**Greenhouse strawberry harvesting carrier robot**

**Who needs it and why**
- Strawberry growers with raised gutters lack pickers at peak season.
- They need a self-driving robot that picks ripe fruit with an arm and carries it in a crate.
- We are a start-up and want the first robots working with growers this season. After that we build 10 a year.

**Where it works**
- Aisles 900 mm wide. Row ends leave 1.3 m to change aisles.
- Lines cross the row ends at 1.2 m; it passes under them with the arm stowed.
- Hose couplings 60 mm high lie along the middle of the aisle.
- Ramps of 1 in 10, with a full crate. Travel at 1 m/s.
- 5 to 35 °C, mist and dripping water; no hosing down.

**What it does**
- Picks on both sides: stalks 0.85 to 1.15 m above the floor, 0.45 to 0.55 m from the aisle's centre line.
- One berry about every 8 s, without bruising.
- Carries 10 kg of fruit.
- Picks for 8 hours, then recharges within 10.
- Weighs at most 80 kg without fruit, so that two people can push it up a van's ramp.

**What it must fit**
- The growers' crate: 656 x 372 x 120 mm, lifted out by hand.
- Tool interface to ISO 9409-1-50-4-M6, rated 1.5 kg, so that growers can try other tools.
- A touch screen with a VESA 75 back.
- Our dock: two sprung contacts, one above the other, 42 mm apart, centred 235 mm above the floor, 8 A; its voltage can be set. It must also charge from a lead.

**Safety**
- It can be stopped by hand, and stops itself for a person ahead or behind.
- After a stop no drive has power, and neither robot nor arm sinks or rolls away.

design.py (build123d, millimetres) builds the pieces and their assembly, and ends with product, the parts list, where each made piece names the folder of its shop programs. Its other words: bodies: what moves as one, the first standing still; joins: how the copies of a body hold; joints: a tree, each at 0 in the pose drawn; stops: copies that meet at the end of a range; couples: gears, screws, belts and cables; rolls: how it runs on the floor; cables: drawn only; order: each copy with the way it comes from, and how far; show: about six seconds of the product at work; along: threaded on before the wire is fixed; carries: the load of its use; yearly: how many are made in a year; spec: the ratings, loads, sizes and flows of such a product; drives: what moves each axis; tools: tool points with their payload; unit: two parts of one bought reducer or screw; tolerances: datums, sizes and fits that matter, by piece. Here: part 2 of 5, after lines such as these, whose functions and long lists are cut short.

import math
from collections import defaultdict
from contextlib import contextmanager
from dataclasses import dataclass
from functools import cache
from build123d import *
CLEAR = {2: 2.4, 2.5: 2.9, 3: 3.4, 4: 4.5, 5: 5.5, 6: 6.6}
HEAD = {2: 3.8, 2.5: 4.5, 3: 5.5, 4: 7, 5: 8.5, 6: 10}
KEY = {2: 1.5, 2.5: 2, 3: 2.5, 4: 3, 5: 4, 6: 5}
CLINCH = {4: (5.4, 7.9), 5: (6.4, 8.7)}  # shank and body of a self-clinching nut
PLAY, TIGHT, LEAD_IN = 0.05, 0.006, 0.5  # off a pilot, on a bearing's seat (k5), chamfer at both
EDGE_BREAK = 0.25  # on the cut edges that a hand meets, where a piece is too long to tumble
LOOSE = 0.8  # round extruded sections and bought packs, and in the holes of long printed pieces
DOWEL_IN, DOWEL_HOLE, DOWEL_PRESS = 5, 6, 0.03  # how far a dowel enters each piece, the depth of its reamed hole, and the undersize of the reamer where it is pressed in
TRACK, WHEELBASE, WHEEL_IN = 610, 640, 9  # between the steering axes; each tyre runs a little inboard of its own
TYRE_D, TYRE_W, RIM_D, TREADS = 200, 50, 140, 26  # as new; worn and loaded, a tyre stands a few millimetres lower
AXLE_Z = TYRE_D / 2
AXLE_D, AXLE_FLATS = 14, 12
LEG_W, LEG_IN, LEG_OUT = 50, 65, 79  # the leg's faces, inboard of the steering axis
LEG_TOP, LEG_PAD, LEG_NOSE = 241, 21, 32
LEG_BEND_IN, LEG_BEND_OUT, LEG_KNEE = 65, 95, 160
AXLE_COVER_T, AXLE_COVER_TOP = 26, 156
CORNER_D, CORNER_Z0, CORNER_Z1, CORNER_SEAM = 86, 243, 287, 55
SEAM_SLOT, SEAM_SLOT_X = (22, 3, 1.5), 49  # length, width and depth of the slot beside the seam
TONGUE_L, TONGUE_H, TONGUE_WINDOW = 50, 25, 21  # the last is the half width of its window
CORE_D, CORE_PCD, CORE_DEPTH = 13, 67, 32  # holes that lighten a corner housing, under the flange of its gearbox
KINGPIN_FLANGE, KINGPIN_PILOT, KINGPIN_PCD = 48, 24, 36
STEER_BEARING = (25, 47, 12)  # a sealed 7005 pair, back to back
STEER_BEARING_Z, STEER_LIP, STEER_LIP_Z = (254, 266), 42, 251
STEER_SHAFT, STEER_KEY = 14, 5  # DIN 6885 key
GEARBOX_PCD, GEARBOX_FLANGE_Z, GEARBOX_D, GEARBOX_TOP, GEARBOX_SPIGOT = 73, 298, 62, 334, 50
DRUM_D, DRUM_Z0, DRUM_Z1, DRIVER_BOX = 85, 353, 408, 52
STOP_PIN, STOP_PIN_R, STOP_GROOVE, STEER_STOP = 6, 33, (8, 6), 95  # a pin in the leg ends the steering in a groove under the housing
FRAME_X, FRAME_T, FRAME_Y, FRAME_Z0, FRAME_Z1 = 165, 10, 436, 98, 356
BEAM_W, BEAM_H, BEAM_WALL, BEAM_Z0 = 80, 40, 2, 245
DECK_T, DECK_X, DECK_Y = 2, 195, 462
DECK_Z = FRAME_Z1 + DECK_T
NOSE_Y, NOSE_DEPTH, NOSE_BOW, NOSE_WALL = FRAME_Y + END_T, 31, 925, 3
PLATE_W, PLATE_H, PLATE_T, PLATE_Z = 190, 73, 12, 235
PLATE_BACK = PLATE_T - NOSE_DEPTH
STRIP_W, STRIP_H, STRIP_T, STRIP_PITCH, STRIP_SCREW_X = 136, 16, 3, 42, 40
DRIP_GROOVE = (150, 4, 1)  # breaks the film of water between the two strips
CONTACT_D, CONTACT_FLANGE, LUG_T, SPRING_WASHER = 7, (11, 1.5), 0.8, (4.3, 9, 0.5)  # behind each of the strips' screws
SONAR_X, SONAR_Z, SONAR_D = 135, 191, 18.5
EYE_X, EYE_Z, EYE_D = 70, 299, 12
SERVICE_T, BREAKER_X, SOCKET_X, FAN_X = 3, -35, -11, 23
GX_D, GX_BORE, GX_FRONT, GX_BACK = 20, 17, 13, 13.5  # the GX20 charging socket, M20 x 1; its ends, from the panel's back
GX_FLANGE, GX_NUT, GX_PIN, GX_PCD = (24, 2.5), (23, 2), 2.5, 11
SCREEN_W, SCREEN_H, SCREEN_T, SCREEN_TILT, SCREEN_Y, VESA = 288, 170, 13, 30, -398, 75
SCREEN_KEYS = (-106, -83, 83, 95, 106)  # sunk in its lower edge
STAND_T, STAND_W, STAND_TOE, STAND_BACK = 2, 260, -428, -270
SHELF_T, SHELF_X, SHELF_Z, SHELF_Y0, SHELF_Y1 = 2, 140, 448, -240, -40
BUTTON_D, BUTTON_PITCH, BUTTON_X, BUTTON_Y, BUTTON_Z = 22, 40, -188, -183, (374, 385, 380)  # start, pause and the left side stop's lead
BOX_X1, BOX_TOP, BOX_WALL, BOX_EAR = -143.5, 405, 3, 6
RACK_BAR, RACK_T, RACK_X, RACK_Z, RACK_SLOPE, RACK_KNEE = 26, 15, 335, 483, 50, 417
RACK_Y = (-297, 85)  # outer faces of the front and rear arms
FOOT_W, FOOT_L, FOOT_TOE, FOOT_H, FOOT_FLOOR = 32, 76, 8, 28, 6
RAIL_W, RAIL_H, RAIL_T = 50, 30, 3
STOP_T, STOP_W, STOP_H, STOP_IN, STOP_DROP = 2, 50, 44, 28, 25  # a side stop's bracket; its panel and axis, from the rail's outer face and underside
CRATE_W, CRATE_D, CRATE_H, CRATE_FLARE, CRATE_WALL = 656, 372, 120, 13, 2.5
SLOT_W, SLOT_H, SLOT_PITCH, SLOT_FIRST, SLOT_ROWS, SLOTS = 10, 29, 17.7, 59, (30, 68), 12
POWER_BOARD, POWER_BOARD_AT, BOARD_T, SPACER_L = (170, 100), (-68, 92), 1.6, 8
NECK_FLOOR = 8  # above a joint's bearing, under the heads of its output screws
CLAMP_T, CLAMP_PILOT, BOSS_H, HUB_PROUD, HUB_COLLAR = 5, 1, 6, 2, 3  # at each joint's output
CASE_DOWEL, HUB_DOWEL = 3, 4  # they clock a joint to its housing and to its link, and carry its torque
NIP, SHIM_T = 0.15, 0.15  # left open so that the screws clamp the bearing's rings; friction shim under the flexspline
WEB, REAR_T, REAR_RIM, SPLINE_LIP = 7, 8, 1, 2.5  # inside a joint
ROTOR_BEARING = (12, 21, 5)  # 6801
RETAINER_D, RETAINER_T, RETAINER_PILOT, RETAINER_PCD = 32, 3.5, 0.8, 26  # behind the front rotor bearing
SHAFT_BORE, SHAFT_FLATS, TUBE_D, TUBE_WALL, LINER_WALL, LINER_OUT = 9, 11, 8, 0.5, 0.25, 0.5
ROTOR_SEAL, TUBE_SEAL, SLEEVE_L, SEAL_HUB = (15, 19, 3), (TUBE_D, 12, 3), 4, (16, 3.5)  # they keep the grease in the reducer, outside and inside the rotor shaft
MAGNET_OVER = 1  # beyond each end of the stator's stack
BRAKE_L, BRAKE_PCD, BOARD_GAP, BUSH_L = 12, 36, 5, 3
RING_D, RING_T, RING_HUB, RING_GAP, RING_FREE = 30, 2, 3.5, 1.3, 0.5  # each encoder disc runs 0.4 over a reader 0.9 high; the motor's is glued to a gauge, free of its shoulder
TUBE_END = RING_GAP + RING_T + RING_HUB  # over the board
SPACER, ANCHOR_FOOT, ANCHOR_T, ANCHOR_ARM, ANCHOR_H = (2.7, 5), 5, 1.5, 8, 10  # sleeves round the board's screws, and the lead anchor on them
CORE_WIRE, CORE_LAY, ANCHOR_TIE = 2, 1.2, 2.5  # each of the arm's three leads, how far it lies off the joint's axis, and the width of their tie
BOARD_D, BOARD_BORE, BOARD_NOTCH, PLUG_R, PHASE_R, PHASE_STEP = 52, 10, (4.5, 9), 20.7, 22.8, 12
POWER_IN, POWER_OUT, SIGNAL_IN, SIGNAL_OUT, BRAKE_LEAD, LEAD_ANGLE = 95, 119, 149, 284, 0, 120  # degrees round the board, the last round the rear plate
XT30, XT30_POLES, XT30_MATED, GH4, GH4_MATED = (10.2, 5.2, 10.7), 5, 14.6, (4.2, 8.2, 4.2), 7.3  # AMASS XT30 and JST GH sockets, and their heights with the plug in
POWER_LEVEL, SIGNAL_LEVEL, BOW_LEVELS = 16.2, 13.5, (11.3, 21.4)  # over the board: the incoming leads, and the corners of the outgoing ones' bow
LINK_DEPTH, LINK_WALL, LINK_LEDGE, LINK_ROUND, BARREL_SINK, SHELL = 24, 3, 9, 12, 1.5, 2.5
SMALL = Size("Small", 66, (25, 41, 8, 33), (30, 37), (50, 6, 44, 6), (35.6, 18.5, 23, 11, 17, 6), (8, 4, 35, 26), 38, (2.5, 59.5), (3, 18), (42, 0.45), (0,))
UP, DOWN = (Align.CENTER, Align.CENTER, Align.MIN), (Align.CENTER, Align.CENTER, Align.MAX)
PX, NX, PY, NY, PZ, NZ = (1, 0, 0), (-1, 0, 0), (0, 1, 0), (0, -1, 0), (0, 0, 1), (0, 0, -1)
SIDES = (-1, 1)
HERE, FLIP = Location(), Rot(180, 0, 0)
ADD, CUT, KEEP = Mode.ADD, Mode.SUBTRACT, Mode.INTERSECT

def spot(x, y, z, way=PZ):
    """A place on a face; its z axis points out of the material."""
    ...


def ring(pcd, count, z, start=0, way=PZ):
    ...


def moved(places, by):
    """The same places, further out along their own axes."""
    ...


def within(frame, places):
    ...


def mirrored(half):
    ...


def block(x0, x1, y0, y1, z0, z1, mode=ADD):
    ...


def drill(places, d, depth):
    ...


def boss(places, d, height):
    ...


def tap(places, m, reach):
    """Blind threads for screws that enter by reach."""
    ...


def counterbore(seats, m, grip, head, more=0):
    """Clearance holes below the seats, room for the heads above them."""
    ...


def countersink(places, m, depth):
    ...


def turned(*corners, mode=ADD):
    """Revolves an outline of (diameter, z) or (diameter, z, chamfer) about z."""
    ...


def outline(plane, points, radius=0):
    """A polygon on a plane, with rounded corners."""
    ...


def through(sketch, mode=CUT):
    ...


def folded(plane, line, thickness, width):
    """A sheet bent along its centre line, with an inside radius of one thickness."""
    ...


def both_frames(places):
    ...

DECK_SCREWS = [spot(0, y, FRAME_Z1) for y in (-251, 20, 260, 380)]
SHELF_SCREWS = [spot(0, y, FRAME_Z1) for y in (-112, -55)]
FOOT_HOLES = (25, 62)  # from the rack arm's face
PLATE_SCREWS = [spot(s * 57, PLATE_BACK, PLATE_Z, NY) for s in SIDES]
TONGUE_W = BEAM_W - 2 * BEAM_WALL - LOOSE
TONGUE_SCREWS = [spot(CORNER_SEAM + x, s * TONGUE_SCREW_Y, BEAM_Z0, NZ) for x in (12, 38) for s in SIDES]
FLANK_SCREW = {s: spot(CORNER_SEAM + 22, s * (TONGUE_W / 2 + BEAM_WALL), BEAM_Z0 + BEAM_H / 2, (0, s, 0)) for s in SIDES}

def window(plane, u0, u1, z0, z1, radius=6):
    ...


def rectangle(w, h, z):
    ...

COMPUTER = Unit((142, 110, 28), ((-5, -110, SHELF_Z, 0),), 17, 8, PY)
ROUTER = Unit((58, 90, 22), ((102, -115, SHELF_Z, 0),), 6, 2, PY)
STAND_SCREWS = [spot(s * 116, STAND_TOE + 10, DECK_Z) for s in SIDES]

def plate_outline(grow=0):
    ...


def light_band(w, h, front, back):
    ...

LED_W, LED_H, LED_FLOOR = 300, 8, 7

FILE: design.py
@cache
def make_led_tape():
    with BuildPart() as tape:
        add(light_band(LED_W, LED_H, LED_FLOOR - 1.5, LED_FLOOR))
    return tape.part


@cache
def make_sonar():
    with BuildPart() as sensor:
        turned((0, -17), (SONAR_D, -17), (SONAR_D, 0), (SONAR_D + 2.5, 0), (SONAR_D + 2.5, 4, 1), (15, 4), (15, 3), (14, 3), (14, 4), (0, 4))
        drill(ring(6, 2, 4, 90), 3, 1)  # sender and receiver
    return sensor.part


@cache
def make_docking_eye():
    with BuildPart() as eye:
        turned((0, -6), (EYE_D, -6), (EYE_D, 0, 1), (0, 0))
    return eye.part


STRIP_AT = [Pos(0, -NOSE_DEPTH + STRIP_T / 2, PLATE_Z + s * STRIP_PITCH / 2) for s in SIDES]
STRIP_SCREWS = [spot(s * STRIP_SCREW_X, -STRIP_T, 0, NY) for s in SIDES]
PLATE_SEAT = 8


@cache
def make_charging_plate():
    with BuildPart() as plate:
        extrude(plate_outline(), PLATE_T, dir=NY)
        for at in STRIP_AT:
            extrude(at * outline(Plane.XZ, rectangle(STRIP_W + 0.3, STRIP_H + 0.3, 0), 2.1), STRIP_T, dir=NY, mode=CUT)
            drill(within(at, STRIP_SCREWS), CONTACT_D, 2 * PLATE_T)
        with BuildSketch(Plane.XZ.offset(PLATE_T - PLATE_BACK)):
            with Locations((0, PLATE_Z)):
                SlotOverall(*DRIP_GROOVE[:2])
        extrude(amount=-DRIP_GROOVE[2], mode=CUT)
        drill(moved(PLATE_SCREWS, PLATE_T), CLEAR[5], PLATE_T)
        drill(moved(PLATE_SCREWS, PLATE_T), 13, PLATE_T - PLATE_SEAT)
    return plate.part


@cache
def make_charging_strip():
    with BuildPart() as strip:
        extrude(outline(Plane.XZ, rectangle(STRIP_W, STRIP_H, 0), 2.5), STRIP_T, dir=NY)
        countersink(STRIP_SCREWS, 4, STRIP_T)
    return strip.part


@cache
def make_contact_bush():
    """Passes the plate, so that strip, bush and terminal are clamped metal to metal."""
    (flange, t), d, length, bore = CONTACT_FLANGE, CONTACT_D - 2 * PLAY, PLATE_T - STRIP_T / 2, SPRING_WASHER[0]
    with BuildPart() as bush:
        turned((bore, -length), (d, -length, 0.3), (d, 0), (flange, 0), (flange, t, 0.3), (bore, t))
    return bush.part


BREAKER_AT, SOCKET_AT, FAN_AT = (Location(Plane((x, PLATE_BACK, PLATE_Z), x_dir=PX, z_dir=NY)) for x in (BREAKER_X, SOCKET_X, FAN_X))
BREAKER, ROCKER, FAN, FAN_T = (19, 50, 44), (13, 26), 40, 10
BREAKER_SCREWS = [spot(0, s * 20.5, 0) for s in SIDES]
FAN_SCREWS = ring(32 * math.sqrt(2), 4, 0, 45)


@cache
def make_service_plate():
    """In the tail: main breaker, charging socket and fan."""
    with BuildPart() as plate:
        extrude(plate_outline(), SERVICE_T, dir=NY)
        drill(moved(PLATE_SCREWS, SERVICE_T), CLEAR[5], SERVICE_T)
        drill(moved([SOCKET_AT], SERVICE_T), GX_D + 0.2, SERVICE_T)
        drill(moved(within(FAN_AT, FAN_SCREWS) + within(BREAKER_AT, BREAKER_SCREWS), SERVICE_T), CLEAR[3], SERVICE_T)
        with BuildSketch(Plane(BREAKER_AT * Pos(0, 0, SERVICE_T))):
            Rectangle(ROCKER[0] + 0.6, ROCKER[1] + 0.6)
        with BuildSketch(Plane(FAN_AT * Pos(0, 0, SERVICE_T))):
            for y, length in ((-14, 20), (-7, 32), (0, 36), (7, 32), (14, 20)):
                with Locations((0, y)):
                    SlotOverall(length, 4)
        extrude(amount=-SERVICE_T, mode=CUT)
    return plate.part


@cache
def make_breaker():
    with BuildPart() as breaker:
        Box(*BREAKER, align=DOWN)
        Box(*ROCKER, 7, align=UP)
        drill(BREAKER_SCREWS, 3, 7)
    return breaker.part


@cache
def make_charge_socket():
    """Its flange lies behind the plate, and its nut goes on from the front. Insert, pins and solder cups are drawn as one with its shell."""
    flange, t = GX_FLANGE
    with BuildPart() as socket:
        turned((0, -GX_BACK), (GX_D, -GX_BACK), (GX_D, -t), (flange, -t), (flange, 0), (GX_D, 0), (GX_D, GX_FRONT, 0.4), (GX_BORE, GX_FRONT), (GX_BORE, 1), (0, 1))
        boss(ring(GX_PCD, 2, 0), GX_PIN, GX_FRONT - 2)
    return socket.part


@cache
def make_fan():
    with BuildPart() as fan:
        extrude(outline(Plane.XY, rectangle(FAN, FAN, 0), 3), FAN_T, dir=NZ)
        turned((20, 0), (38, 0), (38, -FAN_T), (20, -FAN_T), mode=CUT)
        with Locations((0, 0, -FAN_T / 2)):
            for k in range(7):
                add(Rot(0, 0, k * 360 / 7) * Pos(14.5, 0, 0) * Box(10, 9, 0.8, rotation=(35, 0, 0), mode=Mode.PRIVATE))
        drill(FAN_SCREWS, CLEAR[3], FAN_T)
    return fan.part


# ======================================================================== on the deck

SCREEN_RISE = math.tan(math.radians(SCREEN_TILT))
STAND_LINE = [(STAND_TOE, DECK_Z + STAND_T / 2), (SCREEN_Y, DECK_Z + STAND_T / 2),
              (STAND_BACK, DECK_Z + STAND_T / 2 + (STAND_BACK - SCREEN_Y) * SCREEN_RISE), (STAND_BACK, DECK_Z)]
SCREEN_AT = Pos(0, *STAND_LINE[1]) * Rot(SCREEN_TILT, 0, 0) * Pos(0, SCREEN_H / 2 + 5, STAND_T / 2)
VESA_SCREWS = [spot(s * VESA / 2, t * VESA / 2 - 10, 0, NZ) for s in SIDES for t in SIDES]  # VESA 75
BEZEL, GLASS_T = 12, 1


@cache
def make_screen_stand():
    with BuildPart() as stand:
        folded(Plane.YZ, STAND_LINE, STAND_T, STAND_W)
        drill(moved(STAND_SCREWS, STAND_T), CLEAR[5], STAND_T)
        drill(moved(within(SCREEN_AT, VESA_SCREWS), STAND_T), CLEAR[4], STAND_T)
    return stand.part


@cache
def make_screen_case():
    with BuildPart() as case:
        Box(SCREEN_W, SCREEN_H, SCREEN_T, align=UP)
        fillet(case.edges().filter_by(Axis.Z), 3)
        with Locations((0, 0, SCREEN_T)):
            Box(SCREEN_W - 2 * BEZEL + 2, SCREEN_H - 2 * BEZEL + 2, GLASS_T, align=DOWN, mode=CUT)
        drill(VESA_SCREWS, 4, 8)
        drill([spot(x, -SCREEN_H / 2, SCREEN_T / 2, NY) for x in SCREEN_KEYS], 4, 1)
    return case.part


@cache
def make_screen_glass():
    with BuildPart() as glass:
        with Locations((0, 0, SCREEN_T)):
            Box(SCREEN_W - 2 * BEZEL, SCREEN_H - 2 * BEZEL, GLASS_T, align=DOWN)
    return glass.part


SHELF_LINE = mirrored([(FRAME_X + 10, DECK_Z + SHELF_T / 2), (SHELF_X, DECK_Z + SHELF_T / 2), (SHELF_X, SHELF_Z - SHELF_T / 2)])
SHELF_PLANE = Plane.XZ.offset(-(SHELF_Y0 + SHELF_Y1) / 2)
*BUTTONS, STOP_LEAD = [spot(BUTTON_X, BUTTON_Y + k * BUTTON_PITCH, z, NX) for k, z in enumerate(BUTTON_Z, -1)]
SHELF_GROMMETS = moved([*BUTTONS, STOP_LEAD], BUTTON_X + SHELF_X + SHELF_T / 2)
BOX_SCREWS = [Pos(-FRAME_X, 0, 0) * p for p in (DECK_SCREWS[0], SHELF_SCREWS[0])]
KEYBOARD, KEYBOARD_AT = (196, 68, 12), Pos(44, -207, SHELF_Z)


@cache
def make_computer_shelf():
    with BuildPart() as shelf:
        folded(SHELF_PLANE, SHELF_LINE, SHELF_T, SHELF_Y1 - SHELF_Y0)
        drill(moved(both_frames(SHELF_SCREWS), DECK_T + SHELF_T), CLEAR[4], SHELF_T)
        drill(moved(COMPUTER.screws_placed + ROUTER.screws_placed, SHELF_T), CLEAR[4], SHELF_T)
        drill(SHELF_GROMMETS, 10, SHELF_T)
    return shelf.part


@cache
def make_keyboard():
    with BuildPart() as keyboard:
        Box(*KEYBOARD[:2], KEYBOARD[2] - 2, align=UP)
        fillet(keyboard.edges().filter_by(Axis.Z), 5)
        with GridLocations(14, 14, 13, 4):
            Box(12, 12, KEYBOARD[2], align=UP)
    return keyboard.part


@cache
def make_mouse():
    with BuildPart() as mouse:
        for z, x, a, b in ((0, 0, 30, 22), (8, -2, 43, 29), (16, -6, 43, 29), (25, -13, 31, 21), (29, -17, 12, 8)):
            with BuildSketch(Plane.XY.offset(z)):
                with Locations((x, 0)):
                    Ellipse(a, b)
        loft()
        with Locations((-24, 0, 22)):  # its wheel
            Cylinder(9, 5, rotation=(90, 0, 0))
    return mouse.part


@cache
def make_button_box():
    """Stands behind the front left rack arm; the shelf's wall closes its back, the deck its underside."""
    front, rear = (p.position.Y for p in BOX_SCREWS)
    with BuildPart() as box:
        block(BUTTON_X, BOX_X1, BUTTON_Y - 1.5 * BUTTON_PITCH, BUTTON_Y + 0.5 * BUTTON_PITCH, DECK_Z, BOX_TOP)
        fillet(box.edges().filter_by(Axis.Y).group_by(Axis.Z)[-1].sort_by(Axis.X)[0], BOX_WALL)
        block(-FRAME_X - 15, BOX_X1, front - 7, rear + 7, DECK_Z, DECK_Z + BOX_EAR)
        for y in (at.position.Y for at in BUTTONS):  # a cell for each switch
            block(BUTTON_X + BOX_WALL, BOX_X1, y - BUTTON_PITCH / 2 + BOX_WALL, y + BUTTON_PITCH / 2 - BOX_WALL, DECK_Z, BOX_TOP - BOX_WALL, CUT)
        block(SHELF_LINE[-1][0] - LOOSE, BOX_X1, SHELF_Y0 - LOOSE, SHELF_Y1, DECK_Z, DECK_Z + SHELF_T, CUT)
        drill(BUTTONS, BUTTON_D + 0.5, BOX_WALL)
        drill(moved(BOX_SCREWS, DECK_T + BOX_EAR), CLEAR[4] + 0.5, BOX_EAR)
    return box.part


@cache
def make_button_body(collar, height):
    """A one-piece 22 mm switch with its contacts."""
    with BuildPart() as body:
        turned((0, -34), (19, -34), (19, -14), (BUTTON_D, -14), (BUTTON_D, 0), (collar, 0), (collar, height, 1.5), (18, height), (18, 1), (0, 1))
    return body.part


@cache
def make_button_head(d, low, top):
    with BuildPart() as head:
        turned((0, 1), (18, 1), (18, low), (d, low), (d, top, 3), (0, top))
    return head.part


@cache
def make_switch_key():
    """With its lock barrel."""
    with BuildPart() as key:
        turned((0, 1), (18, 1), (18, 15, 1), (0, 15))
        extrude(outline(Plane.XZ, mirrored([(4, 12), (4, 18), (10, 22), (10, 36)]), 2), 1, both=True)
        drill([spot(0, 1, 31, PY)], 4, 2)
    return key.part


RACK_RUN = 1 / math.tan(math.radians(RACK_SLOPE))
POST_SCREW_Z = (8, 20)
RAIL_SCREW_X = 318


@cache
def make_rack_arm():
    """The right one, from y = 0 to RACK_T."""
    inner, outer, mitre = FRAME_X - RACK_BAR / 2, FRAME_X + RACK_BAR / 2, math.tan(math.radians(RACK_SLOPE / 2))
    elbow, knee = outer + (RACK_Z - RACK_KNEE) * RACK_RUN, RACK_KNEE + RACK_BAR * math.tan(math.radians(45 - RACK_SLOPE / 2))
    with BuildPart() as arm:
        extrude(outline(Plane.XZ, [(inner, DECK_Z), (outer, DECK_Z), (outer, RACK_KNEE), (elbow, RACK_Z), (RACK_X, RACK_Z), (RACK_X, RACK_Z + RACK_BAR),
                                   (elbow - RACK_BAR * mitre, RACK_Z + RACK_BAR), (inner, knee)], 1), RACK_T, dir=PY)
        drill([spot(FRAME_X, 0, DECK_Z + z, NY) for z in POST_SCREW_Z], CLEAR[5], RACK_T)
        tap([spot(RAIL_SCREW_X, RACK_T / 2, RACK_Z, NZ)], 5, 9)
    return arm.part


@cache
def make_rack_foot():
    """A wedge; its tall face, y = 0, takes the rack arm."""
    with BuildPart() as foot:
        extrude(outline(Plane.YZ, [(0, 0), (0, FOOT_H), (-FOOT_L, FOOT_TOE), (-FOOT_L, 0)]), FOOT_W / 2, both=True)
        with BuildSketch(Plane.XY.offset(FOOT_FLOOR)):
            with Locations((0, -FOOT_HOLES[0] - 9)):
                SlotOverall(30, 12, rotation=90)
            with Locations((0, -FOOT_HOLES[1])):
                Circle(6)
        extrude(amount=FOOT_H, mode=CUT)
        drill([spot(0, -y, FOOT_FLOOR) for y in FOOT_HOLES], CLEAR[5], FOOT_FLOOR)
        tap([spot(0, 0, z, PY) for z in POST_SCREW_Z], 5, 10)
    return foot.part


RAIL_L = RACK_Y[1] - RACK_Y[0]
RAIL_AT = Pos(-RACK_X - RAIL_T, 0, RACK_Z - RAIL_T)
RAIL_SCREWS = [spot(RACK_X + RAIL_T - RAIL_SCREW_X, s * (RAIL_L - RACK_T) / 2, 0, NZ) for s in SIDES]
# A side stop's bracket, in its rail's coordinates
STOP_LINE = [(RAIL_W - 1, -STOP_T / 2), (STOP_IN + STOP_T / 2, -STOP_T / 2), (STOP_IN + STOP_T / 2, -STOP_H)]
STOP_SCREWS = [spot(41, s * 16, 0) for s in SIDES]
STOP_PANEL = spot(STOP_IN, 0, -STOP_DROP, NX)


@cache
def make_rack_rail():
    """An angle under each end of the crate, its heel along y."""
    with BuildPart() as rail:
        block(0, RAIL_W, -RAIL_L / 2, RAIL_L / 2, 0, RAIL_T)
        block(0, RAIL_T, -RAIL_L / 2, RAIL_L / 2, 0, RAIL_H)
        chamfer([e for e in edges() if (e.center() - Vector(RAIL_T, 0, RAIL_T)).length > RAIL_T], EDGE_BREAK)  # all but the inside corner
        drill(RAIL_SCREWS, CLEAR[5], RAIL_T)
        countersink(moved(STOP_SCREWS, RAIL_T), 4, RAIL_T)  # flush, as the crate stands on them
    return rail.part


@cache
def make_stop_bracket():
    """Hangs under a rail; the head of its stop button ends flush with the rail's outer face."""
    with BuildPart() as bracket:
        folded(Plane.XZ, STOP_LINE, STOP_T, STOP_W)
        drill(STOP_SCREWS, CLINCH[4][0], STOP_T)
        drill([STOP_PANEL], BUTTON_D + 0.5, STOP_T)
    return bracket.part


@cache
def make_crate():
    def tub(inset, z0, z1, flare=(CRATE_FLARE, 8), mode=ADD):
        shrink = [2 * (inset + f) for f in flare]
        loft([outline(Plane.XY.offset(z), rectangle(CRATE_W - s, CRATE_D - s, 0), 22 - s / 2) for z, s in zip((z0, z1), shrink)], mode=mode)

    with BuildPart() as crate:
        tub(0, 0, CRATE_H)
        for z in (CRATE_H - CRATE_WALL, CRATE_H - 31):  # rim and belt
            extrude(outline(Plane.XY.offset(z), rectangle(CRATE_W, CRATE_D, 0), 22), CRATE_WALL)
        for plane, half, spots in ((Plane.YZ, CRATE_D / 2, (54, 160, 267)), (Plane.XZ, CRATE_W / 2, (120,))):
            for at in (s * d for s in SIDES for d in spots):
                extrude(outline(plane.offset(at), mirrored([(half - CRATE_FLARE + 0.8, 0), (half - CRATE_FLARE + 1, 28), (half - 1, CRATE_H - 32), (half - 1, CRATE_H - 1)])), CRATE_WALL / 2, both=True)
        tub(CRATE_WALL, CRATE_WALL, CRATE_H, mode=CUT)
        for plane, spots in ((Plane.XZ, [s * (SLOT_FIRST + 3.5 + k * SLOT_PITCH) for s in SIDES for k in range(SLOTS)]), (Plane.YZ, [(k - (SLOTS - 1) / 2) * SLOT_PITCH for k in range(SLOTS)])):
            with BuildSketch(plane) as slots:
                with Locations(*[(u, z) for u in spots for z in SLOT_ROWS]):
                    SlotOverall(SLOT_H, SLOT_W, rotation=90)
            through(slots.sketch)
    return crate.part


# ======================================================================== a corner: z is the steering axis, +x is inboard

GEARBOX_SCREWS = ring(GEARBOX_PCD, 6, GEARBOX_FLANGE_Z, 30)
LEG_SCREWS = ring(KINGPIN_PCD, 4, LEG_TOP, 45, NZ)
LEG_DOWEL, STOP_PIN_AT = Pos(-KINGPIN_PCD / 2, 0, LEG_TOP), Pos(STOP_PIN_R, 0, LEG_TOP)
SEAM_SLOTS = [Location(Plane((SEAM_SLOT_X, s * CORNER_D / 2, (CORNER_Z0 + CORNER_Z1) / 2), x_dir=PZ, z_dir=(0, s, 0))) for s in SIDES]
AXLE_COVER_SCREWS = [spot(LEG_OUT, s * 16, AXLE_COVER_TOP - 14, PX) for s in SIDES]
AXLE_AT = Location(Plane((0, 0, AXLE_Z), x_dir=PY, z_dir=PX))
WHEEL_AT = AXLE_AT * Pos(0, 0, WHEEL_IN)
AXLE_SHOULDER, AXLE_END = LEG_IN - WHEEL_IN, LEG_OUT + 11 - WHEEL_IN
BEARING_TOP = STEER_BEARING_Z[1] + STEER_BEARING[2]
LOCK_NUT_H, LEG_GRIP, KEY_Z, KEY_L = 7, 12, 271, 25
CLAMP_SCREWS = [Rot(0, 0, a) * spot(GEARBOX_SPIGOT / 2 + 16, 0, GEARBOX_TOP + 4.5, PX) for a in (-90, 90)]

@cache
def make_corner_housing():
    """Both bearings lie in one J7 seat, between its lip and the pilot of the gearbox."""
    seat = STEER_BEARING[1]
    with BuildPart() as housing:
        with BuildSketch(Plane.XY.offset(CORNER_Z0)):
            Circle(CORNER_D / 2)
            Rectangle(CORNER_SEAM, CORNER_D, align=(Align.MIN, Align.CENTER))
        extrude(amount=CORNER_Z1 - CORNER_Z0)
        w, x1 = TONGUE_W / 2, CORNER_SEAM + TONGUE_L
        extrude(outline(Plane.XY.offset(BEAM_Z0 + BEAM_WALL), [(0, -w), (x1 - 1, -w), (x1, 1 - w), (x1, w - 1), (x1 - 1, w), (0, w)]), TONGUE_H, dir=PZ)
        drill([spot(CORNER_SEAM + 4.5, s * w, CORNER_Z1) for s in SIDES], 9, CORNER_Z1)  # reliefs for the cutter
        window(Plane.XY, CORNER_SEAM + 5, x1 - 7, -TONGUE_WINDOW, TONGUE_WINDOW, 7)
        drill(ring(CORE_PCD, 6, CORNER_Z1), CORE_D, CORE_DEPTH)
        turned((0, CORNER_Z0), (KINGPIN_FLANGE + 2, CORNER_Z0), (KINGPIN_FLANGE + 2, STEER_LIP_Z), (STEER_LIP, STEER_LIP_Z), (STEER_LIP, STEER_BEARING_Z[0]),
               (seat, STEER_BEARING_Z[0]), (seat, CORNER_Z1 - LEAD_IN), (seat + 1, CORNER_Z1), (0, CORNER_Z1), mode=CUT)
        with BuildSketch(Plane.XY.offset(CORNER_Z0)):
            with BuildLine(mode=Mode.PRIVATE):
                sweep_of_pin = CenterArc((0, 0), STOP_PIN_R, -STEER_STOP, 2 * STEER_STOP)
            SlotArc(sweep_of_pin, STOP_GROOVE[0])
        extrude(amount=STOP_GROOVE[1], mode=CUT)
        with BuildSketch(*map(Plane, SEAM_SLOTS)):
            SlotOverall(*SEAM_SLOT[:2])
        extrude(amount=-SEAM_SLOT[2], mode=CUT)
        tap(moved(GEARBOX_SCREWS, CORNER_Z1 - GEARBOX_FLANGE_Z), 4, 9)
        tap(moved([*TONGUE_SCREWS, *FLANK_SCREW.values()], -BEAM_WALL), 6, 10)
    return housing.part


KINGPIN_RELIEF, KEYWAY_TO, PILOT_DEPTH = (BEARING_TOP - 3, BEARING_TOP, 22.6), STEER_SHAFT / 2 + 2.3, 4


@cache
def make_kingpin():
    """M25 x 1.5 at the top for the lock nut."""
    d, flange, low, top = STEER_BEARING[0], STEER_LIP_Z - 1, STEER_BEARING_Z[0], BEARING_TOP + LOCK_NUT_H
    z0, z1, neck = KINGPIN_RELIEF
    with BuildPart() as pin:
        turned((STEER_SHAFT, LEG_TOP - 3), (KINGPIN_PILOT - PLAY, LEG_TOP - 3, LEAD_IN), (KINGPIN_PILOT - PLAY, LEG_TOP), (KINGPIN_FLANGE, LEG_TOP, LEAD_IN), (KINGPIN_FLANGE, flange, LEAD_IN),
               (d + 5, flange), (d + 5, low), (d + TIGHT, low), (d + TIGHT, z0), (neck, z0), (neck, z1), (d, z1), (d, top, 1), (STEER_SHAFT, top, LEAD_IN))
        block(0, KEYWAY_TO, -STEER_KEY / 2, STEER_KEY / 2, 0, top, CUT)
        drill(LEG_SCREWS, 5, flange - LEG_TOP)
        drill([LEG_DOWEL * FLIP], 4, 6.5)
    return pin.part


@cache
def make_lock_nut():
    with BuildPart() as nut:
        turned((STEER_BEARING[0], 0), (32, 0), (38, 1.7), (38, LOCK_NUT_H), (STEER_BEARING[0], LOCK_NUT_H))
        with PolarLocations(19, 4):
            Box(4, 5, 3 * LOCK_NUT_H, mode=CUT)
    return nut.part


def leg_side(top):
    """The leg and its cover seen along the axle."""
    with BuildSketch(Plane.YZ) as side:
        with Locations((0, AXLE_Z)):
            Circle(LEG_W / 2)
            Rectangle(LEG_W, top - AXLE_Z, align=(Align.CENTER, Align.MIN))
    return side.sketch


@cache
def make_wheel_leg():
    under = LEG_TOP - LEG_PAD
    inner = LEG_IN - LEG_BEND_IN + math.sqrt(LEG_BEND_IN ** 2 - (under - LEG_KNEE) ** 2)
    outer = LEG_OUT - LEG_BEND_OUT + math.sqrt(LEG_BEND_OUT ** 2 - (LEG_TOP - LEG_KNEE - 5) ** 2)
    with BuildPart() as leg:
        with BuildSketch(Plane.XZ):
            with BuildLine():
                Polyline((LEG_IN, LEG_KNEE), (LEG_IN, 0), (LEG_OUT, 0), (LEG_OUT, LEG_KNEE + 5))
                TangentArc((LEG_OUT, LEG_KNEE + 5), (outer, LEG_TOP), tangent=(0, 1))
                Polyline((outer, LEG_TOP), (-LEG_NOSE, LEG_TOP), (-LEG_NOSE, under), (inner, under))
                TangentArc((LEG_IN, LEG_KNEE), (inner, under), tangent=(0, 1))
            make_face()
            fillet(vertices().sort_by_distance((inner, under))[0], 10)
        extrude(amount=LEG_W / 2, both=True)
        through(leg_side(LEG_TOP + 1), KEEP)
        with BuildSketch():
            with Locations((LEG_W / 2 - LEG_NOSE, 0)):
                Circle(LEG_W / 2)
                Rectangle(2 * LEG_OUT, LEG_W + 2, align=(Align.MIN, Align.CENTER))
        extrude(amount=LEG_TOP, mode=KEEP)
        through(outline(Plane.YZ, rectangle(AXLE_FLATS + PLAY, AXLE_D + PLAY, AXLE_Z), 3.2))  # the axle's flats hold the motor's torque
        drill([Pos(0, 0, LEG_TOP)], KINGPIN_PILOT, PILOT_DEPTH)
        drill([LEG_DOWEL], 4, 6.5)
        drill([STOP_PIN_AT], STOP_PIN - DOWEL_PRESS, 10)
        counterbore(moved(LEG_SCREWS, LEG_GRIP), 5, LEG_GRIP, LEG_PAD - LEG_GRIP)
        tap(AXLE_COVER_SCREWS, 4, 8)
    return leg.part


@cache
def make_axle_cover():
    """Hides the axle nut and turns the motor's lead upward."""
    with BuildPart() as cover:
        extrude(leg_side(AXLE_COVER_TOP).moved(Pos(LEG_OUT, 0, 0)), AXLE_COVER_T, dir=PX)
        fillet(cover.faces().sort_by(Axis.X)[-1].edges(), 2)
        with BuildSketch(Plane.YZ.offset(LEG_OUT)):
            with Locations((0, AXLE_Z)):
                Circle(LEG_W / 2 - SHELL)
                Rectangle(LEG_W - 2 * SHELL, 32, align=(Align.CENTER, Align.MIN))
                Rectangle(12, AXLE_COVER_TOP, align=(Align.CENTER, Align.MIN))
        extrude(amount=AXLE_COVER_T - SHELL, mode=CUT)
        counterbore(moved(AXLE_COVER_SCREWS, 17), 4, 17, AXLE_COVER_T)
    return cover.part


@cache
def make_hub_stator():
    """Axle and wound stator of the hub motor, along z."""
    with BuildPart() as stator:
        turned((0, -28), (15, -28), (15, -5), (90, -5), (90, -14), (119, -14), (119, 14), (90, 14), (90, 5), (20, 5), (20, AXLE_SHOULDER), (AXLE_D, AXLE_SHOULDER), (AXLE_D, AXLE_END, 1), (7, AXLE_END), (7, 20), (0, 20))
        with PolarLocations(56, 27):
            Box(8, 2.5, 30, mode=CUT)
        for s in SIDES:
            block(s * AXLE_FLATS / 2, s * AXLE_D, -AXLE_D, AXLE_D, AXLE_SHOULDER, AXLE_END, CUT)
    return stator.part


@cache
def make_hub_shell():
    """Its magnets, bearings and brake are drawn as one with it."""
    w = TYRE_W / 2
    with BuildPart() as shell:
        turned((0, -35), (90, -33), (124, -29), (RIM_D, -w - 2, 1), (RIM_D, w + 4, 1), (122, w + 5), (108, 41, 2), (44, 46), (44, 53, 1), (20.06, 53), (20.06, 38), (46, 38), (104, 36), (120, w),
               (120, -w + 2), (40, -28), (40, -18), (15.06, -18), (15.06, -28.1), (0, -28.1))
        drill(ring(RIM_D - 9, 6, w + 5, 20), 5, 3)
        drill(ring(RIM_D - 9, 6, -w - 4, 20, NZ), 5, 3)
    return shell.part


@cache
def make_tyre():
    def crown(depth, mode):
        r, w = TYRE_D / 2 - depth, TYRE_W / 2 + 1 - depth
        with BuildSketch(Plane.XZ) as section:
            with BuildLine():
                arc = ThreePointArc((r - 17 + depth, -w), (r, 0), (r - 17 + depth, w))
                Polyline(arc @ 1, (RIM_D / 2, w - 1), (RIM_D / 2, 1 - w), arc @ 0)
            make_face()
        revolve(section.sketch, Axis.Z, mode=mode)

    with BuildPart() as groove:
        with Locations(Location((TYRE_D / 2 - 8, 0, 15), (-42, 0, 0))):
            Box(22, 3.2, 32)
        crown(2.5, CUT)
    with BuildPart() as tyre:
        crown(0, ADD)
        with PolarLocations(0, TREADS):
            add([groove.part, mirror(groove.part, Plane.XY, mode=Mode.PRIVATE).rotate(Axis.Z, 180 / TREADS)], mode=CUT)
        for way in (PZ, NZ):  # pockets in the sidewalls
            drill(ring(RIM_D + 11, TREADS, way[2] * (TYRE_W / 2 + 2), 0, way), 7, 9)
    return tyre.part


def screw_heads(places):
    """Of the M3 screws that hold a bought unit together."""
    boss(places, HEAD[3], 3)
    drill(moved(places, 3), KEY[3], 1.5)


@cache
def make_gearbox_case():
    pilot, z0, z1 = STEER_BEARING[1] - PLAY, CORNER_Z1, GEARBOX_TOP
    with BuildPart() as case:
        turned((41, BEARING_TOP), (pilot, BEARING_TOP, LEAD_IN), (pilot, z0), (CORNER_D + 2, z0), (CORNER_D + 2, z0 + 6, 0.8), (CORNER_D - 1, z0 + 6), (CORNER_D - 1, GEARBOX_FLANGE_Z, 0.8),
               (GEARBOX_D, GEARBOX_FLANGE_Z), (GEARBOX_D, z1), (GEARBOX_SPIGOT, z1), (GEARBOX_SPIGOT, z1 + 9, LEAD_IN), (16.06, z1 + 9), (16.06, z1 - 4), (52, z1 - 4), (52, z0 + 12), (17.06, z0 + 12), (17.06, z0 + 2), (41, z0 + 2))
        drill(GEARBOX_SCREWS, CLEAR[4], GEARBOX_FLANGE_Z - z0)
        screw_heads(ring(GEARBOX_D + 7, 6, GEARBOX_FLANGE_Z))
    return case.part


KEY_AT = Location(Plane((STEER_SHAFT / 2 - 3, 0, KEY_Z), x_dir=PZ, z_dir=PX))


@cache
def make_key():
    with BuildPart() as key:
        with BuildSketch():
            SlotOverall(KEY_L, STEER_KEY)
        extrude(amount=STEER_KEY)
    return key.part


@cache
def make_gearbox_output():
    """Planet carrier and keyed shaft, without teeth."""
    d, z = STEER_SHAFT - 0.02, CORNER_Z1 + 12.1
    with BuildPart() as carrier:
        turned((0, KEY_Z - 14), (d, KEY_Z - 14, LEAD_IN), (d, CORNER_Z1), (20, CORNER_Z1), (20, CORNER_Z1 + 1.95), (17, CORNER_Z1 + 1.95), (17, z), (50, z), (50, z + 10), (0, z + 10))
        boss(ring(31, 3, z + 10), 19.5, 18)
        add(KEY_AT * make_key(), mode=CUT)
    return carrier.part


@cache
def make_gearbox_input():
    with BuildPart() as sun:
        turned((0, CORNER_Z1 + 22.15), (10, CORNER_Z1 + 22.15), (10, GEARBOX_TOP - 5), (16, GEARBOX_TOP - 5), (16, GEARBOX_TOP + 8), (8.02, GEARBOX_TOP + 8, 0.3), (8.02, GEARBOX_TOP - 3), (0, GEARBOX_TOP - 3))
        block(3.02, 5, -4, 4, GEARBOX_TOP - 3, GEARBOX_TOP + 8)  # for the motor shaft's flat
    return sun.part


@cache
def make_steering_flange():
    with BuildPart() as flange:
        turned((GEARBOX_SPIGOT + PLAY, GEARBOX_TOP, LEAD_IN), (DRUM_D - 1, GEARBOX_TOP, 1), (DRUM_D - 1, DRUM_Z0), (8.08, DRUM_Z0), (8.08, GEARBOX_TOP + 10), (GEARBOX_SPIGOT + PLAY, GEARBOX_TOP + 10))
        drill(moved(CLAMP_SCREWS, 2), 4, 19)
        screw_heads(ring(GEARBOX_PCD, 6, GEARBOX_TOP, 0, NZ))
    return flange.part


@cache
def make_steering_cover():
    """The motor's black drum, with its driver in a box on the inboard side."""
    with BuildPart() as drum:
        block(20, DRIVER_BOX, -26, 26, GEARBOX_TOP + 2, DRUM_Z1 - 3)
        fillet(drum.edges(), 4)
        drill([Pos(0, 0, DRUM_Z0)], DRUM_D, 30)
        turned((0, DRUM_Z0), (DRUM_D, DRUM_Z0), (DRUM_D, DRUM_Z1 - 7), (DRUM_D - 3, DRUM_Z1 - 3.5), (DRUM_D - 12, DRUM_Z1 - 1), (DRUM_D - 26, DRUM_Z1), (0, DRUM_Z1))
        drill([Pos(0, 0, DRUM_Z1 - 12)], DRUM_D - 9, DRUM_Z1 - 12 - DRUM_Z0)
        for angle in (90, 140, 180, 220, 270):
            with Locations(Rot(0, 0, angle) * Pos(DRUM_D / 2, 0, DRUM_Z0 + 21)):
                Box(5, 17, 21, mode=CUT)
    return drum.part


@cache
def make_steering_stator():
    with BuildPart() as stator:
        turned((46, DRUM_Z0), (DRUM_D - 9, DRUM_Z0), (DRUM_D - 9, DRUM_Z0 + 32), (46, DRUM_Z0 + 32))
        with Locations((0, 0, DRUM_Z0 + 16)):
            with PolarLocations(27, 12):
                Box(12, 2, 32, mode=CUT)
    return stator.part


@cache
def make_steering_rotor():
    with BuildPart() as rotor:
        turned((0, GEARBOX_TOP - 2), (8, GEARBOX_TOP - 2, LEAD_IN), (8, GEARBOX_TOP + 9.1), (12, GEARBOX_TOP + 9.1), (12, GEARBOX_TOP + 9.95), (8, GEARBOX_TOP + 9.95), (8, DRUM_Z0 + 0.1), (14, DRUM_Z0 + 0.1), (14, DRUM_Z0 + 4), (45, DRUM_Z0 + 4), (45, DRUM_Z0 + 28), (8, DRUM_Z0 + 28), (8, DRUM_Z0 + 38), (0, DRUM_Z0 + 38))
        block(3, 5, -4, 4, GEARBOX_TOP - 2, GEARBOX_TOP + 8.5, CUT)
    return rotor.part


# ======================================================================== an arm joint, in three sizes


def mount_screws(j, z):
    return ring(j.mount[1], 6, z)


def output_screws(j, z):
    return ring(j.output[1], j.cup[5], z, 180 / j.cup[5])


def cup_screws(j, z):
    return ring(j.cup[4], j.cup[5], z, 0, NZ)


def spline_screws(j, z):
    return ring(j.spline[2], j.spline[3], z, 15, NZ)


def case_dowel(j, z, way=PZ):
    return spot(0, j.mount[1] / 2, z, way)


def hub_dowels(j, z):
    return [ring(j.cup[4], j.cup[5], z)[k] for k in j.dowels]


def brake_screws(z):
    return ring(BRAKE_PCD, 3, z, 90, NZ)


def board_screws(z):
    return ring(BRAKE_PCD, 3, z, 60, NZ)


def rear_screws(j):
    """Radial, through the motor case into the rear plate."""
    return [Rot(0, 0, a) * spot(j.case / 2 - 0.15, 0, j.z_rear - (REAR_T - REAR_RIM) / 2, PX) for a in (30, 150, 270)]


def retainer_screws(z):
    return ring(RETAINER_PCD, 3, z, 0, NZ)


def cup_boss(j):
    return round(0.084 * j.cup[0], 1)


NOTCH_W, NOTCH_IN = 6, 2  # for the motor's leads
MOUNT_GRIP, SPLINE_GRIP = 2, 3.8  # metal left under the heads in the clamp ring, not counting its pilot, and in the web
SHOULDER_D, LIP_D = ROTOR_BEARING[0] + 2.5, ROTOR_BEARING[1] - 2  # they touch one ring of a rotor bearing each


@cache
def make_clamp_ring(j):
    """Holds the output bearing's outer ring, is centred on it, and carries the seal."""
    pilot = j.bearing[1] + PLAY
    with BuildPart() as clamp:
        turned((j.seal[1], 0), (pilot, 0), (pilot, -CLAMP_PILOT, 0.3), (j.od, -CLAMP_PILOT, 0.3), (j.od, CLAMP_T, 0.3), (j.seal[1], CLAMP_T, LEAD_IN))
        counterbore(mount_screws(j, MOUNT_GRIP), j.mount[0], MOUNT_GRIP + CLAMP_PILOT, CLAMP_T)
    return clamp.part


@cache
def make_gear_case(j):
    """Its flange is the blue band at each joint."""
    seat, pilot, front, end = j.bearing[1], j.case - PLAY, -CLAMP_PILOT - NIP, j.z_spline - SPLINE_LIP
    with BuildPart() as case:
        turned((seat, front, LEAD_IN), (j.od, front, 0.3), (j.od, j.z_flange, 0.3), (pilot, j.z_flange), (pilot, end, LEAD_IN), (j.spline[0], end, 0.3), (j.spline[0], j.z_spline),
               (j.room, j.z_spline), (j.room, j.z_flange), (seat, j.z_flange))
        drill(mount_screws(j, 0), CLEAR[j.mount[0]], j.bearing[2])
        drill([case_dowel(j, 0)], CASE_DOWEL - DOWEL_PRESS, j.bearing[2])
        tap(spline_screws(j, j.z_spline), 3, 6.5)
    return case.part


@cache
def make_output_hub(j):
    d, spigot, front, face = j.bearing[0] - 0.01, j.cup[3] - 0.02, HUB_PROUD - NIP, j.z_cup + SHIM_T
    with BuildPart() as hub:
        turned((TUBE_D + PLAY, front), (d, front, LEAD_IN), (d, j.z_flange), (j.seal[0], j.z_flange), (j.seal[0], face, 0.3), (spigot, face), (spigot, j.z_cup - 2, 0.3), (TUBE_D + PLAY, j.z_cup - 2))
        drill(output_screws(j, HUB_PROUD), j.output[0], HUB_PROUD - j.z_cup)
        drill(cup_screws(j, j.z_cup), 3, HUB_PROUD - j.z_cup)
        drill(hub_dowels(j, front), HUB_DOWEL - DOWEL_PRESS, DOWEL_HOLE)
    return hub.part


@cache
def make_friction_shim(j):
    """Diamond-coated, friction 0.5 or more: it lets the flexspline's small screws, of class 12.9, carry the reducer's peak torque."""
    with BuildPart() as shim:
        turned((j.cup[3] + 0.2, j.z_cup), (j.cup[2], j.z_cup), (j.cup[2], j.z_cup + SHIM_T), (j.cup[3] + 0.2, j.z_cup + SHIM_T))
        drill(cup_screws(j, j.z_cup), CLEAR[3], SHIM_T)
    return shim.part


@cache
def make_motor_case(j):
    bore, front, end = j.spline[0], j.z_spline - SPLINE_LIP - 0.5, j.z_brake + REAR_RIM
    seat, lip, ledge, recess = ROTOR_BEARING[1], j.z_motor + ROTOR_BEARING[2], bore - 1.6, j.z_motor + RETAINER_PILOT + NIP
    with BuildPart() as case:
        turned((bore, front, 0.3), (j.case - 0.1, front, 0.3), (j.case - 0.1, end, LEAD_IN), (bore + PLAY, end, LEAD_IN), (bore + PLAY, j.z_stack), (ledge, j.z_stack), (ledge, j.z_motor),
               (RETAINER_D + 1, j.z_motor), (RETAINER_D + 1, recess), (seat, recess, 0.3), (seat, lip), (LIP_D, lip), (LIP_D, j.z_web - 1), (j.room, j.z_web - 1), (j.room, j.z_web), (bore, j.z_web))
        counterbore(spline_screws(j, j.z_web - SPLINE_GRIP), 3, SPLINE_GRIP, j.z_web - SPLINE_GRIP - j.z_stack)
        drill(retainer_screws(recess), 2, WEB)
        countersink(rear_screws(j), 2, 3)
    return case.part


@cache
def make_bearing_retainer():
    """Is centred on the front rotor bearing's outer ring, clamps it against the reducer's thrust, and carries the rotor's seal."""
    bore, pilot = ROTOR_SEAL[1], ROTOR_BEARING[1] + PLAY
    with BuildPart() as retainer:
        turned((bore, 0), (pilot, 0), (pilot, RETAINER_PILOT, 0.3), (RETAINER_D, RETAINER_PILOT, 0.3), (RETAINER_D, -RETAINER_T, 0.3), (bore, -RETAINER_T, 0.3))
        countersink(retainer_screws(-RETAINER_T), 2, RETAINER_T + RETAINER_PILOT)
    return retainer.part


@cache
def make_grease_seal(bore, outside, width):
    """Its lip points along +z, toward the grease."""
    with BuildPart() as seal:
        turned((outside, 0, 0.2), (outside, width), (outside - 1.2, width), (outside - 1.2, 0.8), (bore + 1.8, 0.8), (bore + 1, width - 0.4), (bore, width - 0.4), (bore, width - 1), (bore + 0.8, 0))
    return seal.part


@cache
def make_wear_sleeve():
    """The rotor's seal runs on it, and the front bearing's inner ring abuts it. Retaining compound holds it, and seals its bore."""
    bore = ROTOR_BEARING[0] + PLAY
    with BuildPart() as sleeve:
        turned((bore, 0, 0.2), (ROTOR_SEAL[0], 0, 0.3), (ROTOR_SEAL[0], SLEEVE_L, 0.3), (bore, SLEEVE_L, 0.2))
    return sleeve.part


@cache
def make_rotor_shaft(j):
    """Hollow; two flats at each end drive the wave generator and the brake disc."""
    d, drum, end = ROTOR_BEARING[0] + TIGHT, j.motor[3] - 0.03, j.z_ring - RING_T
    z0, z1, slip, seat = j.z_motor - SLEEVE_L, j.z_stack - j.motor[0] - MAGNET_OVER, ROTOR_BEARING[0] - PLAY, j.z_motor + ROTOR_BEARING[2]
    with BuildPart() as shaft:
        turned((SHAFT_BORE, j.z_spline - 0.3), (slip, j.z_spline - 0.3, 0.3), (slip, seat), (d, seat), (d, z0), (drum, z0, LEAD_IN), (drum, z1), (drum + 3, z1), (drum + 3, z1 - 1.5), (SHOULDER_D, z1 - 1.5),
               (SHOULDER_D, j.z_rear), (d, j.z_rear), (d, j.z_rear - ROTOR_BEARING[2]), (slip, j.z_rear - ROTOR_BEARING[2]), (slip, j.z_ring + RING_FREE),
               (SHAFT_FLATS - PLAY, j.z_ring + RING_FREE), (SHAFT_FLATS - PLAY, end, 0.2), (SHAFT_BORE, end))
        for s in SIDES:
            block(s * SHAFT_FLATS / 2, s * d, -d, d, j.z_brake, end, CUT)
            block(s * SHAFT_FLATS / 2, s * d, -d, d, j.z_web + 1, j.z_spline, CUT)
    return shaft.part


@cache
def make_rear_plate(j):
    """Carries the rear bearing, the brake and the board; the motor's leads pass its notch."""
    pilot, floor, rim = j.spline[0], j.z_rear - ROTOR_BEARING[2] - 0.5, j.z_brake + REAR_RIM
    with BuildPart() as plate:
        turned((ROTOR_BEARING[1], j.z_rear, 0.3), (pilot, j.z_rear, LEAD_IN), (pilot, rim), (j.case - 0.1, rim), (j.case - 0.1, j.z_brake), (16, j.z_brake), (16, floor), (ROTOR_BEARING[1], floor))
        drill(brake_screws(j.z_brake) + board_screws(j.z_brake), 2.5, REAR_T)
        with BuildSketch(Plane.XY.offset(j.z_rear)):
            with Locations(Rot(0, 0, LEAD_ANGLE) * Pos(pilot / 2, 0)):
                SlotCenterToCenter(2 * NOTCH_IN, NOTCH_W)
        extrude(amount=-REAR_T, mode=CUT)
        tap(moved(rear_screws(j), -1), 2, 5)
    return plate.part


TUBE_BORE = TUBE_D - 2 * TUBE_WALL


def tube_top(j):
    return NECK_FLOOR if j is SMALL else BOSS_H + LINK_LEDGE


@cache
def make_cable_tube(j):
    """Turns with the output, guards the leads from the rotor, runs in the wave generator's seal and carries the output encoder's disc."""
    with BuildPart() as tube:
        turned((TUBE_BORE, tube_top(j)), (TUBE_D, tube_top(j)), (TUBE_D, j.z_end), (TUBE_BORE, j.z_end))
    return tube.part


@cache
def make_tube_liner(j):
    """Keeps the twisting leads off the tube's metal."""
    bore, od, top = TUBE_BORE - 2 * LINER_WALL, TUBE_BORE - PLAY, tube_top(j) + LINER_OUT
    with BuildPart() as liner:
        turned((bore, top), (od, top), (od, j.z_end), (bore, j.z_end))
    return liner.part


RING_SCREW = Rot(0, 0, 120) * spot(TUBE_D / 2 + 3, 0, RING_HUB / 2, PX)


@cache
def make_output_encoder_ring():
    """A finely poled disc on a hub; its set screw lets the air gap be set with a feeler gauge."""
    hub = TUBE_D + 6
    with BuildPart() as magnet:
        turned((TUBE_D + PLAY, 0), (hub, 0), (hub, RING_HUB), (RING_D, RING_HUB), (RING_D, RING_HUB + RING_T), (TUBE_D + PLAY, RING_HUB + RING_T))
        drill([RING_SCREW], 2, 4)
    return magnet.part


BOARD_SCREWS = ring(BRAKE_PCD, 3, BOARD_T, 60)


def on_board(angle, r=PLUG_R):
    return Rot(0, 0, angle) * Pos(r, 0, BOARD_T)


LEAD_PADS = {1.6: [on_board(PHASE_STEP * k - LEAD_ANGLE, PHASE_R) for k in (-1, 0, 1)],  # plated holes for the phases, the power socket and the outgoing cores
             1.8: [on_board(POWER_IN, PLUG_R + s * XT30_POLES / 2) for s in SIDES],
             2.15: [on_board(POWER_OUT) * Pos(0, s * XT30_POLES / 2) for s in SIDES]}


@cache
def make_joint_board():
    """Servo driver with an encoder reader on each face; the incoming leads pass its notch."""
    depth, width = BOARD_NOTCH
    with BuildPart() as board:
        Cylinder(BOARD_D / 2, BOARD_T, align=UP)
        Hole(BOARD_BORE / 2)
        drill(BOARD_SCREWS, SPACER[0], BOARD_T)
        for d, places in LEAD_PADS.items():
            drill(places, d, BOARD_T)
        window(Plane.XY, BOARD_D / 2 - depth, BOARD_D, -width / 2, width / 2, 1)
    return board.part


ANCHOR_TOP, BUNDLE = TUBE_END + 0.5 + ANCHOR_T, 2 * CORE_LAY + CORE_WIRE
POST_FACE, POST_X = (CORE_LAY + CORE_WIRE) / 2, 2.5  # the two power cores lie against the post's flat face
POST_AT = Rot(0, 0, POWER_OUT) * Pos(0, 0, ANCHOR_TOP)


@cache
def make_lead_anchor():
    """Bridges the output encoder's disc. The outgoing leads are tied to its post on the joint's axis, so that they twist in the tube and lie still at their pads."""
    eyes = moved(BOARD_SCREWS, ANCHOR_FOOT - BOARD_T)
    with BuildPart() as post:
        boss([Pos(POST_X, 0, -ANCHOR_T)], BUNDLE, ANCHOR_T + ANCHOR_TIE)
        boss([Pos(POST_X + 0.6, 0, ANCHOR_TIE)], BUNDLE + 1, 1)  # keeps the tie on
        block(-BUNDLE, POST_FACE, -BUNDLE, BUNDLE, -ANCHOR_TOP, ANCHOR_TOP, CUT)
    with BuildPart() as anchor:
        with BuildSketch(Plane.XY.offset(ANCHOR_FOOT)):
            Circle(ANCHOR_ARM)
            with PolarLocations(BRAKE_PCD / 4, 3, 60):
                SlotCenterToCenter(BRAKE_PCD / 2, ANCHOR_ARM)
        extrude(amount=ANCHOR_TOP - ANCHOR_FOOT)
        boss(eyes, ANCHOR_ARM, ANCHOR_H - ANCHOR_FOOT)
        drill(moved(eyes, ANCHOR_H), SPACER[1] + 0.3, ANCHOR_H)
        drill([Pos(0, 0, ANCHOR_TOP - ANCHOR_T)], 2 * ANCHOR_ARM + 1, ANCHOR_TOP)  # round the disc's hub
        drill([POST_AT], BUNDLE + 1, ANCHOR_T)
        add(POST_AT * post.part)
    return anchor.part


@cache
def make_anchor_tie():
    """Drawn shut round the three leads and the anchor's post."""
    with BuildPart() as tie:
        with BuildSketch():
            with Locations((POST_X / 2, 0)):
                SlotCenterToCenter(POST_X, BUNDLE + 2)
                with Locations((-POST_X / 2 - BUNDLE / 2 - 2, 0)):
                    Rectangle(3, 4)
                SlotCenterToCenter(POST_X, BUNDLE, mode=CUT)
        extrude(amount=ANCHOR_TIE)
    return tie.part


def xt30_outline(z, inset=0):
    """Keyed by the two bevels at one end."""
    w, d = XT30[0] / 2 - inset, XT30[1] / 2 - inset
    return outline(Plane.XY.offset(z), [(-w, -d), (w - 1.4, -d), (w, 1.4 - d), (w, d - 1.4), (w - 1.4, d), (-w, d)], 1)


XT30_NOSE, XT30_SHROUD, GH4_SHROUD = 6, 0.6, 0.6


@cache
def make_power_socket():
    """Without its pins."""
    with BuildPart() as socket:
        extrude(xt30_outline(0), XT30[2], dir=PZ)
        extrude(xt30_outline(XT30[2], XT30_SHROUD), XT30_NOSE, dir=NZ, mode=CUT)
    return socket.part


@cache
def make_power_plug():
    """Its cores are soldered sideways into its cups, so that they need no bend above it."""
    with BuildPart() as plug:
        extrude(xt30_outline(XT30[2], XT30_SHROUD), XT30_NOSE, dir=NZ)
        extrude(xt30_outline(XT30[2]), XT30_MATED - XT30[2], dir=PZ)
        boss([spot(s * XT30_POLES / 2, 0, XT30_MATED) for s in SIDES], 3, POWER_LEVEL - XT30_MATED + 1.3)
    return plug.part


def gh4_body(z0, z1, mode=ADD):
    """A plug, or the room for it; its latch is its key."""
    w, d = GH4[0] / 2 - GH4_SHROUD, GH4[1] / 2 - GH4_SHROUD
    block(-w, w - 0.8, -d, d, z0, z1, mode)
    block(0, w, -1.2, 1.2, z0, z1, mode)


@cache
def make_signal_socket():
    with BuildPart() as socket:
        Box(*GH4, align=UP)
        gh4_body(1.5, GH4[2], CUT)
    return socket.part


@cache
def make_signal_plug():
    with BuildPart() as plug:
        gh4_body(1.5, GH4_MATED)
    return plug.part


@cache
def make_roller_outer(j):
    _, outside, width, circle = j.bearing
    with BuildPart() as race:
        turned((circle + 0.5, 0), (outside, 0, 0.4), (outside, -width, 0.4), (circle + 0.5, -width), (circle + 0.5, -0.77 * width), (circle + 0.5 + 0.54 * width, -width / 2), (circle + 0.5, -0.23 * width))
    return race.part


@cache
def make_roller_inner(j):
    """With the crossed rollers as one ridge."""
    bore, _, width, circle = j.bearing
    with BuildPart() as race:
        turned((bore, 0, 0.4), (circle - 0.5, 0), (circle - 0.5, -0.23 * width), (circle + 0.4, -0.23 * width), (circle + 0.4 + 0.54 * width, -width / 2), (circle + 0.4, -0.77 * width),
               (circle - 0.5, -0.77 * width), (circle - 0.5, -width), (bore, -width, 0.4))
    return race.part


@cache
def make_output_seal(j):
    bore, outside = j.seal
    with BuildPart() as seal:
        turned((outside, 0.5), (outside, 4.5, 0.3), (bore + 2, 4.5), (bore, 2), (bore, 1.4), (bore + 1, 1.4), (bore + 3, 3), (outside - 2, 3), (outside - 2, 0.5))
    return seal.part


@cache
def make_circular_spline(j):
    with BuildPart() as spline:
        turned((j.cup[0] + 0.06, j.z_spline), (j.spline[0], j.z_spline, 0.4), (j.spline[0], j.z_web, 0.4), (j.cup[0] + 0.06, j.z_web))
        drill(spline_screws(j, j.z_web), 3.5, j.spline[1])
    return spline.part


@cache
def make_flexspline(j):
    """Its fine teeth are drawn as a smooth band."""
    d, _, hub, bore = j.cup[:4]
    z = j.z_cup
    with BuildPart() as cup:
        turned((bore, z), (hub, z), (hub, z - 0.3), (d - 0.6, z - 0.3, 1.5), (d - 0.6, j.z_spline + 0.5), (d - 0.1, j.z_spline), (d - 0.1, j.z_web), (d - 1.6, j.z_web),
               (d - 1.6, z - 0.8, 1.2), (hub, z - 0.8), (hub, z - cup_boss(j)), (bore, z - cup_boss(j)))
        drill(cup_screws(j, z - cup_boss(j)), 3.5, cup_boss(j))
    return cup.part


@cache
def make_wave_generator(j):
    """Its bore runs on through a hub, which takes the tube's seal."""
    d, front, back, (hub, proud) = j.cup[0] - 1.7, j.z_spline - 0.3, j.z_web + 0.3, SEAL_HUB
    with BuildPart() as plug:
        turned((ROTOR_BEARING[0], front + proud, 0.3), (hub, front + proud, 0.3), (hub, front), (d - 6, front), (d - 6, front - 1), (d - 2.5, front - 1), (d - 2.5, front), (d, front, 0.3), (d, back), (d - 2.5, back), (d - 2.5, back + 1), (d - 6, back + 1), (d - 6, back),
               (SHOULDER_D, back), (SHOULDER_D, j.z_motor + ROTOR_BEARING[2]), (ROTOR_BEARING[0], j.z_motor + ROTOR_BEARING[2], 0.3))
        for s in SIDES:
            block(s * (SHAFT_FLATS + PLAY) / 2, s * SHOULDER_D / 2, -4, 4, j.z_web + 1.2, front)
    return plug.part


@cache
def make_stator_stack(j):
    length, _, bore, _ = j.motor
    with BuildPart() as stack:
        turned((bore, j.z_stack), (j.spline[0], j.z_stack), (j.spline[0], j.z_stack - length), (bore, j.z_stack - length))
        with Locations((0, 0, j.z_stack)):
            with PolarLocations(bore / 2, 18):
                Box(2.4, 1.2, length, align=DOWN, mode=CUT)
    return stack.part


@cache
def make_stator_windings(j):
    length, tall, bore, _ = j.motor
    with BuildPart() as windings:
        for root, tip in ((j.z_stack, j.z_stack + tall), (j.z_stack - length, j.z_stack - length - tall)):
            turned((bore + 2.6, root), (j.spline[0] - 3.6, root), (j.spline[0] - 3.6, tip, 1.2), (bore + 2.6, tip, 1.2))
    return windings.part


@cache
def make_magnet_rotor(j):
    length, gap, bore = j.motor[0] + 2 * MAGNET_OVER, *j.motor[2:]
    with BuildPart() as rotor:
        with Locations((0, 0, j.z_stack + MAGNET_OVER)):
            Cylinder(gap / 2 - 0.6, length, align=DOWN)
            Cylinder(bore / 2, length, align=DOWN, mode=CUT)
            with PolarLocations(gap / 2 - 0.6, 20):
                Box(3, 0.5, length, align=DOWN, mode=CUT)
    return rotor.part


@cache
def make_brake_body(d):
    """Flange, armature and coil; it bolts on at z = 0 and hangs below."""
    with BuildPart() as body:
        turned((14.2, 0), (d, 0), (d, -BRAKE_L, 0.4), (14.2, -BRAKE_L), (14.2, -3.6), (31, -3.6), (31, -1.5), (14.2, -1.5))
        drill(brake_screws(-BRAKE_L) + board_screws(-BRAKE_L), 2.7, BRAKE_L)
    return body.part
